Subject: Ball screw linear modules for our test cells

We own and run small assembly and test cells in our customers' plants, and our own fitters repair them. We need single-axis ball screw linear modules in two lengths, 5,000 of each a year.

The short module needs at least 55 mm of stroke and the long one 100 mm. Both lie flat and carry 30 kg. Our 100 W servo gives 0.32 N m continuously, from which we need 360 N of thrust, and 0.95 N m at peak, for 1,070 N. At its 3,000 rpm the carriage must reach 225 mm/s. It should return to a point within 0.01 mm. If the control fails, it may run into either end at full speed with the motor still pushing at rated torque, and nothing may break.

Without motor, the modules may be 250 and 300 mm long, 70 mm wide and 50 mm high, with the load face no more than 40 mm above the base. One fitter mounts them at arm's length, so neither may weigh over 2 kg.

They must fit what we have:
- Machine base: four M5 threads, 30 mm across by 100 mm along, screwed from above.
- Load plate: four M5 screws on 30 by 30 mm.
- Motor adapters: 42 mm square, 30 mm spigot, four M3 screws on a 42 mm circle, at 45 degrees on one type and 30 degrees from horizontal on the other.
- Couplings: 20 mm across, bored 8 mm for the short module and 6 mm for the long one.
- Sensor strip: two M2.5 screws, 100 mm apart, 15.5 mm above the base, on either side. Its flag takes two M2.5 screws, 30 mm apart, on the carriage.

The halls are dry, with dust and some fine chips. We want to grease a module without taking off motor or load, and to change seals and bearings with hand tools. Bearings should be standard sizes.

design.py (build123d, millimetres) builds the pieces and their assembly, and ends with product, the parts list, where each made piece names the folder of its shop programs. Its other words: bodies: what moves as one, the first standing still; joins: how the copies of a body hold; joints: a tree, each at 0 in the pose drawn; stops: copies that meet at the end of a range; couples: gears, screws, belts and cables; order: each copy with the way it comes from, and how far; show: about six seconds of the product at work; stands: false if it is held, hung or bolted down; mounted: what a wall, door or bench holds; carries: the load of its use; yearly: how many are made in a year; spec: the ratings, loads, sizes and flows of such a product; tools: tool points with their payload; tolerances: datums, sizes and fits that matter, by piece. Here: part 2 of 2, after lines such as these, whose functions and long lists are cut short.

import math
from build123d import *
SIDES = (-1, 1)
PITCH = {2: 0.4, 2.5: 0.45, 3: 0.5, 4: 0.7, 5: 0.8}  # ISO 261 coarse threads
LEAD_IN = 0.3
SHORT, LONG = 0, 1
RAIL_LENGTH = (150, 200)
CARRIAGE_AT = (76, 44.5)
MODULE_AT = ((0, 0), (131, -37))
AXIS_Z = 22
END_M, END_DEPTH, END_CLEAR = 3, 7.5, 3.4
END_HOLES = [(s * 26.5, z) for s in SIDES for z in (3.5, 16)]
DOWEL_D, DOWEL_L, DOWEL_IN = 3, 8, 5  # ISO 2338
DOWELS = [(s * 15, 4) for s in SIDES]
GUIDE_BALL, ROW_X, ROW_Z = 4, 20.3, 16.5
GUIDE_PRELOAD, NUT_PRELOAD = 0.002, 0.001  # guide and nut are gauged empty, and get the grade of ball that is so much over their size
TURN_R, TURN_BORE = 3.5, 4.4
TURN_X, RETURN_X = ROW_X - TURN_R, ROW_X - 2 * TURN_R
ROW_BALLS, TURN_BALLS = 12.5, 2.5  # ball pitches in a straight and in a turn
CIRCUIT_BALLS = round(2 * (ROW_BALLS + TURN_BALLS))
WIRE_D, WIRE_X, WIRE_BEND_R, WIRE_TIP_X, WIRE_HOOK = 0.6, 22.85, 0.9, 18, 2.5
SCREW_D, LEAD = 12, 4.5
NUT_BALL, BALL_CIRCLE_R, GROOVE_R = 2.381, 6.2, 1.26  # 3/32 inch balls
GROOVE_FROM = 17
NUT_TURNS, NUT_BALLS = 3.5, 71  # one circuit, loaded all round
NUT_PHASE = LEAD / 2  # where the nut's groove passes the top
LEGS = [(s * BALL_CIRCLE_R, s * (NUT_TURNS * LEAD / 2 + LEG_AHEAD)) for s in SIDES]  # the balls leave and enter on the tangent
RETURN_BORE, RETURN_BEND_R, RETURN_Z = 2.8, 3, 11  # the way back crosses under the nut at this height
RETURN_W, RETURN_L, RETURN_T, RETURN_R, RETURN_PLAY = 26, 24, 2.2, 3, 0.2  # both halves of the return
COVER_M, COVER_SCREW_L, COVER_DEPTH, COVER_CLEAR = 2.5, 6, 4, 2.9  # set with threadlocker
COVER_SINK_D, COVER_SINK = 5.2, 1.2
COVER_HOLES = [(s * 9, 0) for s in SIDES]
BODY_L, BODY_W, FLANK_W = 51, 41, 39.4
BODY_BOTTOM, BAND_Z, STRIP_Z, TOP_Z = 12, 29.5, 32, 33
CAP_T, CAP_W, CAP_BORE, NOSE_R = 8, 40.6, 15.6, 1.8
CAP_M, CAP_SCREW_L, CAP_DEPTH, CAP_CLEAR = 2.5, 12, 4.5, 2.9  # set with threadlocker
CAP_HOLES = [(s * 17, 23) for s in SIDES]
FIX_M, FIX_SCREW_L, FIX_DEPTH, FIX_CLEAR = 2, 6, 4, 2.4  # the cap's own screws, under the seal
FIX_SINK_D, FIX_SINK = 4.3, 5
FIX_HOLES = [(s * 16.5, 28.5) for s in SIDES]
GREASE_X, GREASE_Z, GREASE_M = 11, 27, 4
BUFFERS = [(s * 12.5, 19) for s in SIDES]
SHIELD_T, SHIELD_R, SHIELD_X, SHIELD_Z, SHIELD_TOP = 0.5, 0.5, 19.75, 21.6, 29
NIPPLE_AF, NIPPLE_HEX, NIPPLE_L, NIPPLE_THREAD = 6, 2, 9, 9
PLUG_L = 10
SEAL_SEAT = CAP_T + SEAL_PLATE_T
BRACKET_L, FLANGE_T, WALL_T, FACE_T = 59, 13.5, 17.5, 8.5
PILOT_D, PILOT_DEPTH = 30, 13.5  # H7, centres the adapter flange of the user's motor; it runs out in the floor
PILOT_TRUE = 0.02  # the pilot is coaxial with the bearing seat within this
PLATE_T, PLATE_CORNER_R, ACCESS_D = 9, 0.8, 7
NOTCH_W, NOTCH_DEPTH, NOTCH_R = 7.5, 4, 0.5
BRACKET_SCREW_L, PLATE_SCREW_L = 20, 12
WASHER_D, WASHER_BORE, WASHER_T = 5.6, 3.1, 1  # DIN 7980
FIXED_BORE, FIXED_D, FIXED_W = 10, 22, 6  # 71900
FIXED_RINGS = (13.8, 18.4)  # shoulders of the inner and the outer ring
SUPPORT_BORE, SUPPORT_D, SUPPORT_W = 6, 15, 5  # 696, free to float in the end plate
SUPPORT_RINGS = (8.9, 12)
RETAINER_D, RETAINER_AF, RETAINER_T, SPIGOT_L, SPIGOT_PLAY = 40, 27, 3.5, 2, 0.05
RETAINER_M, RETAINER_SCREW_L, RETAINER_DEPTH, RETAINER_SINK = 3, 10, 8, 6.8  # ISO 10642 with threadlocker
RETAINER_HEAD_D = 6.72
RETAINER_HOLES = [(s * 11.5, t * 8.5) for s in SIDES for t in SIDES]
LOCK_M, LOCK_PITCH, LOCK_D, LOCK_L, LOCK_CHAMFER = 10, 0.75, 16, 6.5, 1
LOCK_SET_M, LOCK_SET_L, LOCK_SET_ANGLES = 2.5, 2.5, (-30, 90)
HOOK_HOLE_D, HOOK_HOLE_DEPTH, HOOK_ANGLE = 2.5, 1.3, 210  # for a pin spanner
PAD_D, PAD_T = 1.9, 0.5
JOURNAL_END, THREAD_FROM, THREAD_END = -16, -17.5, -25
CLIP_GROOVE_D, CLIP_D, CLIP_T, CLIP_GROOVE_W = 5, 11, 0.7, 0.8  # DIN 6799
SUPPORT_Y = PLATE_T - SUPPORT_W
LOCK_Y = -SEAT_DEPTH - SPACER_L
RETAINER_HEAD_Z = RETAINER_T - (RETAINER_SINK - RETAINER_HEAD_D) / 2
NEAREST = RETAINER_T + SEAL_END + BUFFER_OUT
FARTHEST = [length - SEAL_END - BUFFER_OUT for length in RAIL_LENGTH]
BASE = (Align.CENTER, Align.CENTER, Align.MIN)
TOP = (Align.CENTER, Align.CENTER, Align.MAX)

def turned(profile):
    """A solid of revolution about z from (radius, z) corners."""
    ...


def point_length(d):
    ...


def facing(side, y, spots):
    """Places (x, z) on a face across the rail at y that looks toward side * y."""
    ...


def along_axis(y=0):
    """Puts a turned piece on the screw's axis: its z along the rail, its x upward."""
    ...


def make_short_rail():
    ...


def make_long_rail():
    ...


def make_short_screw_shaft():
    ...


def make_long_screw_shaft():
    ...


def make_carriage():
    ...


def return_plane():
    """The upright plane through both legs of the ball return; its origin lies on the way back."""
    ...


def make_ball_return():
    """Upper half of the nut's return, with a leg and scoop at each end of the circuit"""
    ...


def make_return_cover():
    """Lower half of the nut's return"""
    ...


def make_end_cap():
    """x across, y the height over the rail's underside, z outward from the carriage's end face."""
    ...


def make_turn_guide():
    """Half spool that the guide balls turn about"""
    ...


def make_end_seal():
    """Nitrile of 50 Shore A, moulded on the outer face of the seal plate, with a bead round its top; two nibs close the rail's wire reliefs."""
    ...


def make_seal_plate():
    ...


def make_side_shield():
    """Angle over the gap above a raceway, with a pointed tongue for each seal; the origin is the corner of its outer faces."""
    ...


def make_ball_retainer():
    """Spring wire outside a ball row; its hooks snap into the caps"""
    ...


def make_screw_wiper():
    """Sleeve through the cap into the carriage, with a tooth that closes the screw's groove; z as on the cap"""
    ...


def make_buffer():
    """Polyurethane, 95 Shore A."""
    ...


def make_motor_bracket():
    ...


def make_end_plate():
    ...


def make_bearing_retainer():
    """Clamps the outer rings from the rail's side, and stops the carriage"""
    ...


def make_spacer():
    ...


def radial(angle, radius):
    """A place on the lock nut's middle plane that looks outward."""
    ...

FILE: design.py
def make_lock_nut():
    with BuildPart() as part:
        add(turned([(LOCK_M / 2 + LEAD_IN, -LOCK_L), (LOCK_D / 2 - LOCK_CHAMFER, -LOCK_L), (LOCK_D / 2, LOCK_CHAMFER - LOCK_L),
                    (LOCK_D / 2, -LEAD_IN), (LOCK_D / 2 - LEAD_IN, 0), (LOCK_M / 2 + LEAD_IN, 0),
                    (LOCK_M / 2, -LEAD_IN), (LOCK_M / 2, LEAD_IN - LOCK_L)]))
        with Locations(*[radial(a, LOCK_D / 2) for a in LOCK_SET_ANGLES]):
            Cylinder(LOCK_SET_M / 2, LOCK_D / 2, align=TOP, mode=Mode.SUBTRACT)
        with Locations(radial(HOOK_ANGLE, LOCK_D / 2)):
            add(turned([(0, 0), (HOOK_HOLE_D / 2, 0), (HOOK_HOLE_D / 2, -HOOK_HOLE_DEPTH),
                        (0, -HOOK_HOLE_DEPTH - point_length(HOOK_HOLE_D))]), mode=Mode.SUBTRACT)
    return part.part


def make_lock_pad():
    with BuildPart() as part:
        Cylinder(PAD_D / 2, PAD_T, align=BASE)
    return part.part


# Bought parts


def make_ball(d):
    with BuildPart() as part:
        Sphere(d / 2)
    return part.part


def make_inner_ring(bore, rings, width):
    with BuildPart() as part:
        Cylinder(rings[0] / 2, width, align=BASE)
        Hole(bore / 2)
    return part.part


def make_outer_ring(outside, rings, width):
    """With its shields or seals, which stand back from the faces."""
    gap, shoulder, rim = rings[0] / 2 + 0.05, rings[1] / 2, outside / 2
    return turned([(shoulder, 0), (rim, 0), (rim, width), (shoulder, width), (shoulder, width - LEAD_IN),
                   (gap, width - LEAD_IN), (gap, LEAD_IN), (shoulder, LEAD_IN)])


def socket_screw(m, length, head, key, socket_depth):
    """A shank down from z = 0 under a head of (radius, z) corners, with a hexagon socket."""
    tip = 0.12 * m
    with BuildPart() as part:
        add(turned([(0, -length), (m / 2 - tip, -length), (m / 2, tip - length), *head, (0, head[-1][1])]))
        with BuildSketch(Plane.XY.offset(head[-1][1])):
            RegularPolygon(key / 2, 6, major_radius=False)
        extrude(amount=-socket_depth, mode=Mode.SUBTRACT)
    return part.part


def make_cap_screw(m, length):
    """ISO 4762"""
    r, key = {2: (1.9, 1.5), 2.5: (2.25, 2), 3: (2.75, 2.5)}[m]
    return socket_screw(m, length, [(m / 2, 0), (r, 0), (r, 0.9 * m), (0.91 * r, m)], key, 0.55 * m)


def make_button_screw(m, length):
    """ISO 7380"""
    r, high, key = {2.5: (2.35, 1.4, 1.5), 4: (3.8, 2.2, 2.5)}[m]
    head = [(m / 2, 0), (r, 0), (r, 0.15 * high), (0.92 * r, 0.4 * high), (0.41 * r, high)]
    return socket_screw(m, length, head, key, 0.6 * high)


def make_countersunk_screw():
    """ISO 10642 M3"""
    return socket_screw(RETAINER_M, RETAINER_SCREW_L, [(RETAINER_M / 2, (RETAINER_M - RETAINER_HEAD_D) / 2), (RETAINER_HEAD_D / 2, 0)], 2, 1.3)


def make_set_screw(m, length):
    """ISO 4026"""
    return socket_screw(m, length, [(m / 2, 0)], m / 2, 0.39 * length)


def make_spring_washer():
    """A split ring, drawn shut and flat as it lies under the tightened head"""
    with BuildPart() as part:
        Cylinder(WASHER_D / 2, WASHER_T, align=BASE)
        Hole(WASHER_BORE / 2)
    return part.part


def make_dowel():
    r = DOWEL_D / 2
    return turned([(0, 0), (r - LEAD_IN, 0), (r, LEAD_IN), (r, DOWEL_L - LEAD_IN), (r - LEAD_IN, DOWEL_L), (0, DOWEL_L)])


def make_retaining_ring():
    """DIN 6799, open toward -x."""
    with BuildPart() as part:
        with BuildSketch():
            Circle(CLIP_D / 2)
            Circle(CLIP_GROOVE_D / 2, mode=Mode.SUBTRACT)
            Rectangle(CLIP_D, 0.82 * CLIP_GROOVE_D, align=(Align.MAX, Align.CENTER), mode=Mode.SUBTRACT)
        extrude(amount=CLIP_T)
    return part.part


def make_grease_nipple():
    with BuildPart() as part:
        with BuildSketch():
            RegularPolygon(NIPPLE_AF / 2, 6, major_radius=False)
        extrude(amount=NIPPLE_HEX)
        Cylinder(GREASE_M / 2, NIPPLE_THREAD, align=TOP)
        add(turned([(0, NIPPLE_HEX), (1.7, NIPPLE_HEX), (1.7, NIPPLE_L - 3.5), (2.4, NIPPLE_L - 2.5),
                    (2.4, NIPPLE_L - 1.5), (1.5, NIPPLE_L), (0, NIPPLE_L)]))
        Hole(0.75)
    return part.part


# Where the copies stand


def guide_ball_centre(side, k):
    """Ball k of a circuit: up the loaded row, round the far turn, back through the carriage, round the near turn."""
    leg, step = divmod(k + 0.25, ROW_BALLS + TURN_BALLS)
    way = 1 - 2 * leg
    angle = math.pi * max(step - ROW_BALLS, 0) / TURN_BALLS
    y = BODY_L * (min(step / ROW_BALLS, 1) - 0.5) + TURN_R * math.sin(angle)
    return Vector(side * (TURN_X + way * TURN_R * math.cos(angle)), way * y, ROW_Z)


TURN_LENGTH = math.hypot(2 * math.pi * BALL_CIRCLE_R, LEAD)
LEG_FROM = NUT_TURNS / 2 * TURN_LENGTH
BEND_FROM = LEG_FROM + AXIS_Z - RETURN_Z - RETURN_BEND_R
BEND_TO = BEND_FROM + math.pi / 2 * RETURN_BEND_R
HALF_CIRCUIT = BEND_TO + math.hypot(*LEGS[1]) - RETURN_BEND_R


def nut_ball_run(k):
    """On which side of the nut's middle ball k lies, and how far from there along the circuit."""
    return 1 if k <= NUT_BALLS / 2 else -1, 2 * HALF_CIRCUIT * min(k, NUT_BALLS - k) / NUT_BALLS


def bend_centre(side):
    return Vector(*LEGS[side > 0], RETURN_Z + RETURN_BEND_R) - return_plane().x_dir * side * RETURN_BEND_R


def nut_ball_centre(k):
    """From the bottom of the nut's middle: along the groove, down a leg, round its bend, and across."""
    side, run = nut_ball_run(k)
    if run <= LEG_FROM:
        angle = side * 2 * math.pi * run / TURN_LENGTH
        return Vector(-BALL_CIRCLE_R * math.sin(angle), side * LEAD * run / TURN_LENGTH, AXIS_Z - BALL_CIRCLE_R * math.cos(angle))
    angle = min(max(run - BEND_FROM, 0) / RETURN_BEND_R, math.pi / 2)
    out = RETURN_BEND_R * math.cos(angle) - max(run - BEND_TO, 0)
    up = max(BEND_FROM - run, 0) - RETURN_BEND_R * math.sin(angle)
    return bend_centre(side) + return_plane().x_dir * side * out + Vector(0, 0, up)


MODULES = [Pos(*at) for at in MODULE_AT]
CARRIAGES = [place * Pos(0, y) for place, y in zip(MODULES, CARRIAGE_AT)]
FAR_ENDS = [place * Pos(0, length) for place, length in zip(MODULES, RAIL_LENGTH)]
SHAFT_TURN = [(GROOVE_FROM - y - NUT_PHASE) * 360 / LEAD % 360 for y in CARRIAGE_AT]
CAPS = [place * Rot(0, 0, turn) * Plane.XZ.offset(BODY_L / 2).location for place in CARRIAGES for turn in (0, 180)]
FLANKS = [place * Rot(0, 0, turn) for place in CARRIAGES for turn in (180, 0)]
LOCK_NUTS = [place * along_axis(LOCK_Y) for place in MODULES]
FIXED_BEARINGS = [place * along_axis(-SPIGOT_L - k * FIXED_W) for place in MODULES for k in (2, 1)]
SUPPORT_BEARINGS = [place * along_axis(SUPPORT_Y) for place in FAR_ENDS]
RETAINERS = [place * facing(1, 0, [(0, AXIS_Z)])[0] for place in MODULES]
BRACKET_SEATS = [place * at for place in MODULES for at in facing(-1, -FLANGE_T, END_HOLES)]
PLATE_SEATS = [place * at for place in FAR_ENDS for at in facing(1, PLATE_T - NOTCH_DEPTH, END_HOLES)]
WASHER_SEATS = [at for m in (SHORT, LONG) for seats in (BRACKET_SEATS, PLATE_SEATS) for at in seats[4 * m:4 * m + 4]]
DOWEL_SEATS = [at for near, far in zip(MODULES, FAR_ENDS) for at in (
    *[near * d for d in facing(-1, DOWEL_IN, DOWELS)], *[far * d for d in facing(1, -DOWEL_IN, DOWELS)])]

if __name__ == "__main__":
    carriage, bracket, end_plate = make_carriage(), make_motor_bracket(), make_end_plate()
    retainer, spacer, lock_nut, lock_pad = make_bearing_retainer(), make_spacer(), make_lock_nut(), make_lock_pad()
    end_cap, turn_guide, end_seal, seal_plate = make_end_cap(), make_turn_guide(), make_end_seal(), make_seal_plate()
    ball_return, return_cover, wire = make_ball_return(), make_return_cover(), make_ball_retainer()
    shield, wiper, buffer = make_side_shield(), make_screw_wiper(), make_buffer()
    guide_ball, nut_ball, nipple = make_ball(GUIDE_BALL + GUIDE_PRELOAD), make_ball(NUT_BALL + NUT_PRELOAD), make_grease_nipple()
    fixed_inner = make_inner_ring(FIXED_BORE, FIXED_RINGS, FIXED_W)
    fixed_outer = make_outer_ring(FIXED_D, FIXED_RINGS, FIXED_W)
    support_inner = make_inner_ring(SUPPORT_BORE, SUPPORT_RINGS, SUPPORT_W)
    support_outer = make_outer_ring(SUPPORT_D, SUPPORT_RINGS, SUPPORT_W)
    bracket_screw, plate_screw = make_cap_screw(END_M, BRACKET_SCREW_L), make_cap_screw(END_M, PLATE_SCREW_L)
    cap_screw, cover_screw = make_cap_screw(CAP_M, CAP_SCREW_L), make_button_screw(COVER_M, COVER_SCREW_L)
    retainer_screw, washer, dowel, clip = make_countersunk_screw(), make_spring_washer(), make_dowel(), make_retaining_ring()
    end_cap_screw = make_cap_screw(FIX_M, FIX_SCREW_L)
    set_screw, plug = make_set_screw(LOCK_SET_M, LOCK_SET_L), make_button_screw(GREASE_M, PLUG_L)

    assembly = Compound(children=[
        MODULES[SHORT] * make_short_rail(),  # Short rail-1
        MODULES[LONG] * make_long_rail(),  # Long rail-1
        MODULES[SHORT] * along_axis() * Rot(0, 0, SHAFT_TURN[SHORT]) * make_short_screw_shaft(),  # Short screw shaft-1
        MODULES[LONG] * along_axis() * Rot(0, 0, SHAFT_TURN[LONG]) * make_long_screw_shaft(),  # Long screw shaft-1
        *[at * bracket for at in MODULES],  # Motor bracket
        *[at * end_plate for at in FAR_ENDS],  # End plate
        *[at * dowel for at in DOWEL_SEATS],  # Dowel
        *[at * washer for at in WASHER_SEATS],  # Spring washer
        *[at * Pos(Z=WASHER_T) * bracket_screw for at in BRACKET_SEATS],  # Bracket screw
        *[at * Pos(Z=WASHER_T) * plate_screw for at in PLATE_SEATS],  # Plate screw
        *[at * fixed_outer for at in FIXED_BEARINGS],  # Thrust bearing outer ring
        *[at * fixed_inner for at in FIXED_BEARINGS],  # Thrust bearing inner ring
        *[at * retainer for at in RETAINERS],  # Bearing retainer
        *[at * Pos(x, y, RETAINER_HEAD_Z) * retainer_screw for at in RETAINERS for x, y in RETAINER_HOLES],  # Retainer screw
        *[at * spacer for at in LOCK_NUTS],  # Spacer
        *[at * lock_nut for at in LOCK_NUTS],  # Lock nut
        *[at * radial(a, LOCK_M / 2) * lock_pad for at in LOCK_NUTS for a in LOCK_SET_ANGLES],  # Lock pad
        *[at * radial(a, LOCK_M / 2 + PAD_T + LOCK_SET_L) * set_screw for at in LOCK_NUTS for a in LOCK_SET_ANGLES],  # Set screw
        *[at * support_outer for at in SUPPORT_BEARINGS],  # Support bearing outer ring
        *[at * support_inner for at in SUPPORT_BEARINGS],  # Support bearing inner ring
        *[at * Pos(Z=SUPPORT_W + (CLIP_GROOVE_W - CLIP_T) / 2) * clip for at in SUPPORT_BEARINGS],  # Retaining ring
        *[at * carriage for at in CARRIAGES],  # Carriage
        *[at * Pos(Z=RETURN_Z) * ball_return for at in CARRIAGES],  # Ball return
        *[at * Pos(Z=RETURN_Z) * return_cover for at in CARRIAGES],  # Return cover
        *[at * Pos(x, y, RETURN_Z - RETURN_T + COVER_SINK) * Rot(X=180) * cover_screw for at in CARRIAGES for x, y in COVER_HOLES],  # Cover screw
        *[at * Pos(nut_ball_centre(k)) * nut_ball for at in CARRIAGES for k in range(NUT_BALLS)],  # Nut ball
        *[at * Pos(guide_ball_centre(s, k)) * guide_ball for at in CARRIAGES for s in SIDES for k in range(CIRCUIT_BALLS)],  # Guide ball
        *[at * end_cap for at in CAPS],  # End cap
        *[at * Pos(s * TURN_X, ROW_Z) * turn_guide for at in CAPS for s in SIDES],  # Turn guide
        *[at * Pos(x, z, CAP_T - FIX_SINK) * end_cap_screw for at in CAPS for x, z in FIX_HOLES],  # End cap screw
        *[at * Pos(0, AXIS_Z) * wiper for at in CAPS],  # Screw wiper
        *[at * Pos(x, z, CAP_T) * buffer for at in CAPS for x, z in BUFFERS],  # Buffer
        *[at * Pos(Z=SEAL_SEAT) * end_seal for at in CAPS],  # End seal
        *[at * Pos(Z=CAP_T) * seal_plate for at in CAPS],  # Seal plate
        *[at * Pos(x, z, SEAL_SEAT) * cap_screw for at in CAPS for x, z in CAP_HOLES],  # Cap screw
        *[at * Pos(GREASE_X, GREASE_Z, SEAL_SEAT) * plug for at in CAPS[::2]],  # Grease plug
        *[at * Pos(GREASE_X, GREASE_Z, SEAL_SEAT) * nipple for at in CAPS[1::2]],  # Grease nipple
        *[at * Pos(WIRE_X, 0, ROW_Z) * wire for at in FLANKS],  # Ball retainer
        *[at * Pos(SHIELD_X, 0, SHIELD_Z) * shield for at in FLANKS],  # Side shield
    ])


# The product: joints, order of assembly and ratings

NAME = ("short", "long")
RAILS = ("Short rail-1", "Long rail-1")
SHAFTS = ("Short screw shaft-1", "Long screw shaft-1")
ON_SHAFT = {"Thrust bearing inner ring": 2, "Spacer": 1, "Lock nut": 1, "Lock pad": 2, "Set screw": 2,
            "Support bearing inner ring": 1, "Retaining ring": 1}
ON_CARRIAGE = {"Carriage": 1, "Ball return": 1, "Return cover": 1, "Cover screw": 2,
               "Nut ball": NUT_BALLS, "Guide ball": 2 * CIRCUIT_BALLS, "End cap screw": 4,
               "End cap": 2, "Turn guide": 4, "Screw wiper": 2, "Buffer": 4, "End seal": 2, "Seal plate": 2,
               "Cap screw": 4, "Grease plug": 1, "Grease nipple": 1, "Ball retainer": 2, "Side shield": 2}
ON_RAIL = {"Motor bracket": 1, "End plate": 1, "Dowel": 4, "Spring washer": 8, "Bracket screw": 4,
           "Plate screw": 4, "Thrust bearing outer ring": 2, "Bearing retainer": 1,
           "Retainer screw": 4, "Support bearing outer ring": 1}
COUNT = ON_SHAFT | ON_CARRIAGE | ON_RAIL
PAYLOAD_KG = 30
RATED_NMM, THRUST_N = 320, 360  # with the user's 100 W servo
PEAK_NM, PEAK_THRUST_N = 0.95, 1070
DEGREES_PER_MM = -360 / LEAD


def copies(m, piece):
    return [f"{piece}-{m * COUNT[piece] + k + 1}" for k in range(COUNT[piece])]


def one(m, piece, k=0):
    return copies(m, piece)[k]


def spot(place, *p):
    return [round(c, 4) for c in (place * Pos(*p)).position]


def travel(m):
    return [NEAREST - CARRIAGE_AT[m], FARTHEST[m] - CARRIAGE_AT[m]]


def put(names, way, distance):
    return {"put": names, "from": list(way), "travel": distance}


def guide_steps(m):
    guide_balls = copies(m, "Guide ball")
    steps = [{"put": copies(m, "Carriage")}]

    # Return holes first, and the caps screwed fast; then, with one flank up, its turns and its row, and the wire snaps over them
    row, half = math.ceil(ROW_BALLS), CIRCUIT_BALLS // 2
    for k in range(half, half + row):
        steps.append(put(guide_balls[k::CIRCUIT_BALLS], (0, -1, 0), BODY_L + GUIDE_BALL))
    for e, end in enumerate(SIDES):
        steps += [{"group": f"{NAME[m]} cap {e + 1}", "steps": [
                      {"put": [one(m, "End cap", e)]},
                      put(copies(m, "Turn guide")[2 * e:2 * e + 2], (0, -end, 0), 10)]},
                  put([f"@{NAME[m]} cap {e + 1}"], (0, end, 0), 15),
                  put(copies(m, "End cap screw")[2 * e:2 * e + 2], (0, end, 0), 15)]
    for s, side in enumerate(SIDES):
        for k in (*range(half - 1, row - 1, -1), *range(half + row, CIRCUIT_BALLS)):
            p = guide_ball_centre(side, k)
            end = math.copysign(1, p.Y)
            angle = math.degrees(math.atan2(abs(p.Y) - BODY_L / 2, abs(p.X) - TURN_X))
            steps.append({**put([guide_balls[s * CIRCUIT_BALLS + k]], (side, 0, 0), 10),
                          "turn": {"at": spot(CARRIAGES[m], side * TURN_X, end * BODY_L / 2, ROW_Z),
                                   "axis": [0, 0, 1], "angle": round(-side * end * angle, 3)}})
        for first in (0, 1):
            steps.append(put(guide_balls[s * CIRCUIT_BALLS:][first:row:2], (side, 0, 0), 10))
        steps.append(put([one(m, "Ball retainer", s)], (side, 0, 0), 12))
    return steps


def seal_steps(m):
    """The buffers guide each seal home; the shields stand in the first seal's grip when the second goes on."""
    steps = []
    for e, end in enumerate(SIDES):
        steps += [put([one(m, "Screw wiper", e), *copies(m, "Buffer")[2 * e:2 * e + 2]], (0, end, 0), 20),
                  {"group": f"{NAME[m]} seal {e + 1}", "steps": [
                      {"put": [one(m, "Seal plate", e)]}, put([one(m, "End seal", e)], (0, end, 0), 5)]},
                  put([f"@{NAME[m]} seal {e + 1}"], (0, end, 0), 15),
                  put(copies(m, "Cap screw")[2 * e:2 * e + 2], (0, end, 0), 25),
                  put(copies(m, ("Grease plug", "Grease nipple")[e]), (0, end, 0), 18)]
        if end < 0:
            steps += [{"put": [one(m, "Side shield", s)], "path": [(0, 3, 0), (side * 12, 0, 0)]} for s, side in enumerate(SIDES)]
    return steps


def nut_steps(m):
    """With the underside up, the balls are dropped into the legs' holes and the turning screw carries them in."""
    balls, axis = copies(m, "Nut ball"), spot(MODULES[m], 0, 0, AXIS_Z)
    steps = [{**put([SHAFTS[m]], (0, -1, 0), RAIL_LENGTH[m] - CARRIAGE_AT[m] + 60), "lead": LEAD, "at": axis}]
    crossing, legs = [], []
    for k in sorted(range(NUT_BALLS), key=lambda k: nut_ball_run(k)[1]):
        side, run = nut_ball_run(k)
        if run <= LEG_FROM:
            along = round(LEGS[side > 0][1] - nut_ball_centre(k).Y, 4)
            steps.append({"put": [balls[k]], "path": [(0, along, 0), (0, 0, -20)], "lead": LEAD, "at": axis})
        elif run <= BEND_FROM:
            legs.append(put([balls[k]], (0, 0, 1), 15))
        elif run <= (BEND_FROM + BEND_TO) / 2 + NUT_BALL / 2:
            legs.append({**put([balls[k]], (0, 0, 1), 15), "turn": {
                "at": spot(CARRIAGES[m], *bend_centre(side)), "axis": [round(c, 5) for c in return_plane().z_dir],
                "angle": round(side * math.degrees((run - BEND_FROM) / RETURN_BEND_R), 3)}})
        else:
            crossing.append(put([balls[k]], (0, 0, 1), 10))

    # The return is filled with greased balls and shut, and goes on as one
    return [*steps,
            {"group": f"{NAME[m]} return", "steps": [
                {"put": copies(m, "Return cover")}, *crossing, put(copies(m, "Ball return"), (0, 0, 1), 10), *legs[::-1]]},
            put([f"@{NAME[m]} return"], (0, 0, -1), 15),
            put(copies(m, "Cover screw"), (0, 0, -1), 10)]


def module_steps(m):
    near, far = (0, -1, 0), (0, 1, 0)
    rings = [[one(m, f"Thrust bearing {ring} ring", k) for ring in ("outer", "inner")] for k in range(2)]
    steps = [put([RAILS[m]], (0, 0, 1), 50),
             put(copies(m, "Dowel")[:2], near, 10),
             put(copies(m, "Dowel")[2:], far, 10),
             {"group": f"{NAME[m]} carriage", "steps": [*guide_steps(m), *seal_steps(m), *nut_steps(m)]},
             put([f"@{NAME[m]} carriage"], near, RAIL_LENGTH[m] + 15),
             {"group": f"{NAME[m]} bracket", "steps": [
                 {"put": copies(m, "Motor bracket")},
                 *[put(pair, far, 20) for pair in rings],
                 put(copies(m, "Bearing retainer"), far, 10),
                 put(copies(m, "Retainer screw"), far, 12)]},
             put([f"@{NAME[m]} bracket"], near, BRACKET_L)]
    steps += [put(copies(m, "Spacer"), near, BRACKET_L), put(copies(m, "Lock nut"), near, BRACKET_L)]
    for k, angle in enumerate(LOCK_SET_ANGLES):
        out = (math.sin(math.radians(angle)), 0, math.cos(math.radians(angle)))
        steps += [put([one(m, piece, k)], out, 30) for piece in ("Lock pad", "Set screw")]

    # Bracket and end plate float on their pins; each is tightened with the carriage run up to it, which centres it on the nut
    for s, side in enumerate(SIDES):
        steps += [{"put": copies(m, piece)[2 * s:2 * s + 2], "path": [(0, -back, 0), (side * 10, 0, 0)]}
                  for piece, back in (("Spring washer", 5), ("Bracket screw", BRACKET_SCREW_L + 2))]
    return [*steps,
            put(copies(m, "End plate"), far, 20),
            put([one(m, f"Support bearing {ring} ring") for ring in ("outer", "inner")], far, 12),
            put(copies(m, "Retaining ring"), (0, 0, 1), 30),
            put(copies(m, "Spring washer")[4:], far, 8),
            put(copies(m, "Plate screw"), far, 20)]


def made(folder, material, finish, **more):
    return {"folder": folder, "material": material, "finish": finish, **more}


def thread(male, d, pitch, z0, z1):
    return [{"male": male, "d": d, "pitch": pitch, "from": [0, 0, z0], "to": [0, 0, z1]}]


BOTH = (SHORT, LONG)
THRUST_BEARING = "sealed angular contact ball bearing 71900 10x22x6, matched back to back"
SHAFT_THREAD = thread(True, LOCK_M, LOCK_PITCH, THREAD_END, THREAD_FROM)

product = {
    "name": "Ball screw linear modules, 60 mm U-rail, 150 and 200 long",
    "yearly": 5000,  # of each length, so 10,000 modules
    "pieces": {
        "Short rail": made("short_rail", "steel C45", "blackened steel"),
        "Long rail": made("long_rail", "steel C45", "blackened steel"),
        "Short screw shaft": made("short_screw_shaft", "bearing steel 100Cr6", "polished steel", threads=SHAFT_THREAD),
        "Long screw shaft": made("long_screw_shaft", "bearing steel 100Cr6", "polished steel", threads=SHAFT_THREAD),
        "Motor bracket": made("motor_bracket", "aluminium A380", "black paint"),  # motor face and pilot are bright
        "End plate": made("end_plate", "aluminium A380", "aluminium"),
        "Bearing retainer": made("bearing_retainer", "steel C45", "blackened steel"),
        "Spacer": made("spacer", "steel C45", "blackened steel"),
        "Lock nut": made("lock_nut", "steel C45", "blackened steel", threads=thread(False, LOCK_M, LOCK_PITCH, 0, -LOCK_L)),
        "Lock pad": made("lock_pad", "brass C360", "brass"),
        "Carriage": made("carriage", "case-hardening steel 16MnCr5", "steel"),
        "Ball return": made("ball_return", "acetal (POM)", "white plastic"),
        "Return cover": made("return_cover", "acetal (POM)", "white plastic"),
        "End cap": made("end_cap", "acetal (POM)", "black plastic"),
        "Turn guide": made("turn_guide", "acetal (POM)", "black plastic"),
        "Screw wiper": made("screw_wiper", "acetal (POM)", "black plastic"),
        "Buffer": made("buffer", "TPU", "black rubber"),
        "End seal": made("end_seal", "rubber NBR", "black rubber"),
        "Seal plate": made("seal_plate", "steel DC01", "blackened steel"),
        "Ball retainer": made("ball_retainer", "stainless steel 304", "stainless steel", flexible=True),
        "Side shield": made("side_shield", "stainless steel 304", "stainless steel"),
        "Guide ball": {"bought": f"BALL {GUIDE_BALL + GUIDE_PRELOAD:g}"},  # the middle one of grades in steps of 0.001
        "Nut ball": {"bought": f"BALL {NUT_BALL + NUT_PRELOAD:g}"},  # likewise
        "Thrust bearing outer ring": {"bought": THRUST_BEARING, "material": "bearing steel 100Cr6", "finish": "steel", "grams": 6},
        "Thrust bearing inner ring": {"bought": THRUST_BEARING, "material": "bearing steel 100Cr6", "finish": "steel", "grams": 3},
        "Support bearing outer ring": {"bought": "BEARING 696"},
        "Support bearing inner ring": {"bought": "BEARING 696"},
        "Retaining ring": {"bought": f"DIN6799 {CLIP_GROOVE_D}"},
        "Dowel": {"bought": f"ISO2338 {DOWEL_D}x{DOWEL_L}"},
        "Bracket screw": {"bought": f"ISO4762 M{END_M}x{BRACKET_SCREW_L}", "finish": "blackened steel"},
        "Plate screw": {"bought": f"ISO4762 M{END_M}x{PLATE_SCREW_L}", "finish": "blackened steel"},
        "Spring washer": {"bought": "spring washer DIN 7980 3", "material": "spring steel", "finish": "zinc steel", "grams": 0.13},
        "Retainer screw": {"bought": f"ISO10642 M{RETAINER_M}x{RETAINER_SCREW_L}", "finish": "blackened steel"},
        "Set screw": {"bought": f"ISO4026 M{LOCK_SET_M}x{LOCK_SET_L}"},
        "Cap screw": {"bought": f"ISO4762 M{CAP_M}x{CAP_SCREW_L}", "finish": "blackened steel"},
        "End cap screw": {"bought": f"ISO4762 M{FIX_M}x{FIX_SCREW_L}", "finish": "blackened steel"},
        "Cover screw": {"bought": f"ISO7380 M{COVER_M}x{COVER_SCREW_L}"},
        "Grease plug": {"bought": f"ISO7380 M{GREASE_M}x{PLUG_L}", "finish": "blackened steel"},
        "Grease nipple": {"bought": "grease nipple M4x0.7", "material": "brass C360", "finish": "brass", "grams": 1.8,
                          "threads": thread(True, GREASE_M, PITCH[GREASE_M], 0, -NIPPLE_THREAD)},
    },
    "bodies": {
        "rails": list(RAILS),
        **{f"{NAME[m]} screw": [SHAFTS[m], *[c for piece in ON_SHAFT for c in copies(m, piece)]] for m in BOTH},
        **{f"{NAME[m]} carriage": [c for piece in ON_CARRIAGE for c in copies(m, piece)] for m in BOTH},
    },

    "joins": [
        *[[dowel_copy, RAILS[m], "press"] for m in BOTH for dowel_copy in copies(m, "Dowel")],
        *[[one(m, "End seal", e), one(m, "Seal plate", e), "overmould"] for m in BOTH for e in range(2)],
        *[[one(m, "Buffer", k), one(m, "End cap", k // 2), "press"] for m in BOTH for k in range(4)],
        *[[wire_copy, cap_copy, "snap"] for m in BOTH for wire_copy in copies(m, "Ball retainer") for cap_copy in copies(m, "End cap")],
    ],
    "joints": [joint for m in BOTH for joint in (
        {"name": f"{NAME[m]} screw", "type": "hinge", "on": "rails", "moves": f"{NAME[m]} screw",
         "at": spot(MODULES[m], 0, -SPIGOT_L - FIXED_W, AXIS_Z), "axis": [0, 1, 0],
         "range": sorted(DEGREES_PER_MM * y for y in travel(m))},
        {"name": f"{NAME[m]} slide", "type": "slide", "on": "rails", "moves": f"{NAME[m]} carriage",
         "at": spot(CARRIAGES[m], 0, 0, ROW_Z), "axis": [0, 1, 0], "range": travel(m)})],
    "couples": [{"follows": f"{NAME[m]} slide", "drive": f"{NAME[m]} screw", "ratio": 1 / DEGREES_PER_MM,
                 "between": [one(m, "Nut ball"), SHAFTS[m]]} for m in BOTH],
    "stops": [stop for m in BOTH for stop in (
        {"joint": f"{NAME[m]} slide", "at": travel(m)[0], "between": [one(m, "Buffer"), one(m, "Bearing retainer")]},
        {"joint": f"{NAME[m]} slide", "at": travel(m)[1], "between": [one(m, "Buffer", 2), one(m, "End plate")]})],
    "tools": [{"on": one(m, "Carriage"), "at": spot(CARRIAGES[m], 0, 0, TOP_Z), "payload_kg": PAYLOAD_KG} for m in BOTH],
    "carries": [{"on": copies(m, "Carriage"), "newtons": 10 * PAYLOAD_KG} for m in BOTH],
    "order": [step for m in BOTH for step in module_steps(m)],
    "show": [{"move": {f"{NAME[m]} screw": DEGREES_PER_MM * travel(m)[1] for m in BOTH}, "seconds": 2},
             {"move": {f"{NAME[m]} screw": DEGREES_PER_MM * travel(m)[0] for m in BOTH}, "seconds": 2.5},
             {"move": {f"{NAME[m]} screw": 0 for m in BOTH}, "seconds": 1.5}],
    "stands": False,
    "mounted": list(RAILS),
    "tolerances": {"Motor bracket": {"features": [
        {"at": [0, FACE_T / 2 - BRACKET_L, AXIS_Z], "d": PILOT_D, "size": "H7", "position": PILOT_TRUE}]}},
    "spec": {
        "grams": 1500 + 1800,
        "loads": [load for m in BOTH for load in (
            {"joint": f"{NAME[m]} screw", "newton_metres": PEAK_NM},
            *[{"on": one(m, "Carriage"), "newtons": PEAK_THRUST_N, "way": [0, s, 0], "at": spot(CARRIAGES[m], 0, 0, TOP_Z)} for s in SIDES])],
        "work": [{"drive": f"{NAME[m]} screw", "by": "motor", "out": f"{NAME[m]} slide", "travel": FARTHEST[m] - NEAREST,
                  "newtons": THRUST_N, "rated": RATED_NMM} for m in BOTH],
    },
}
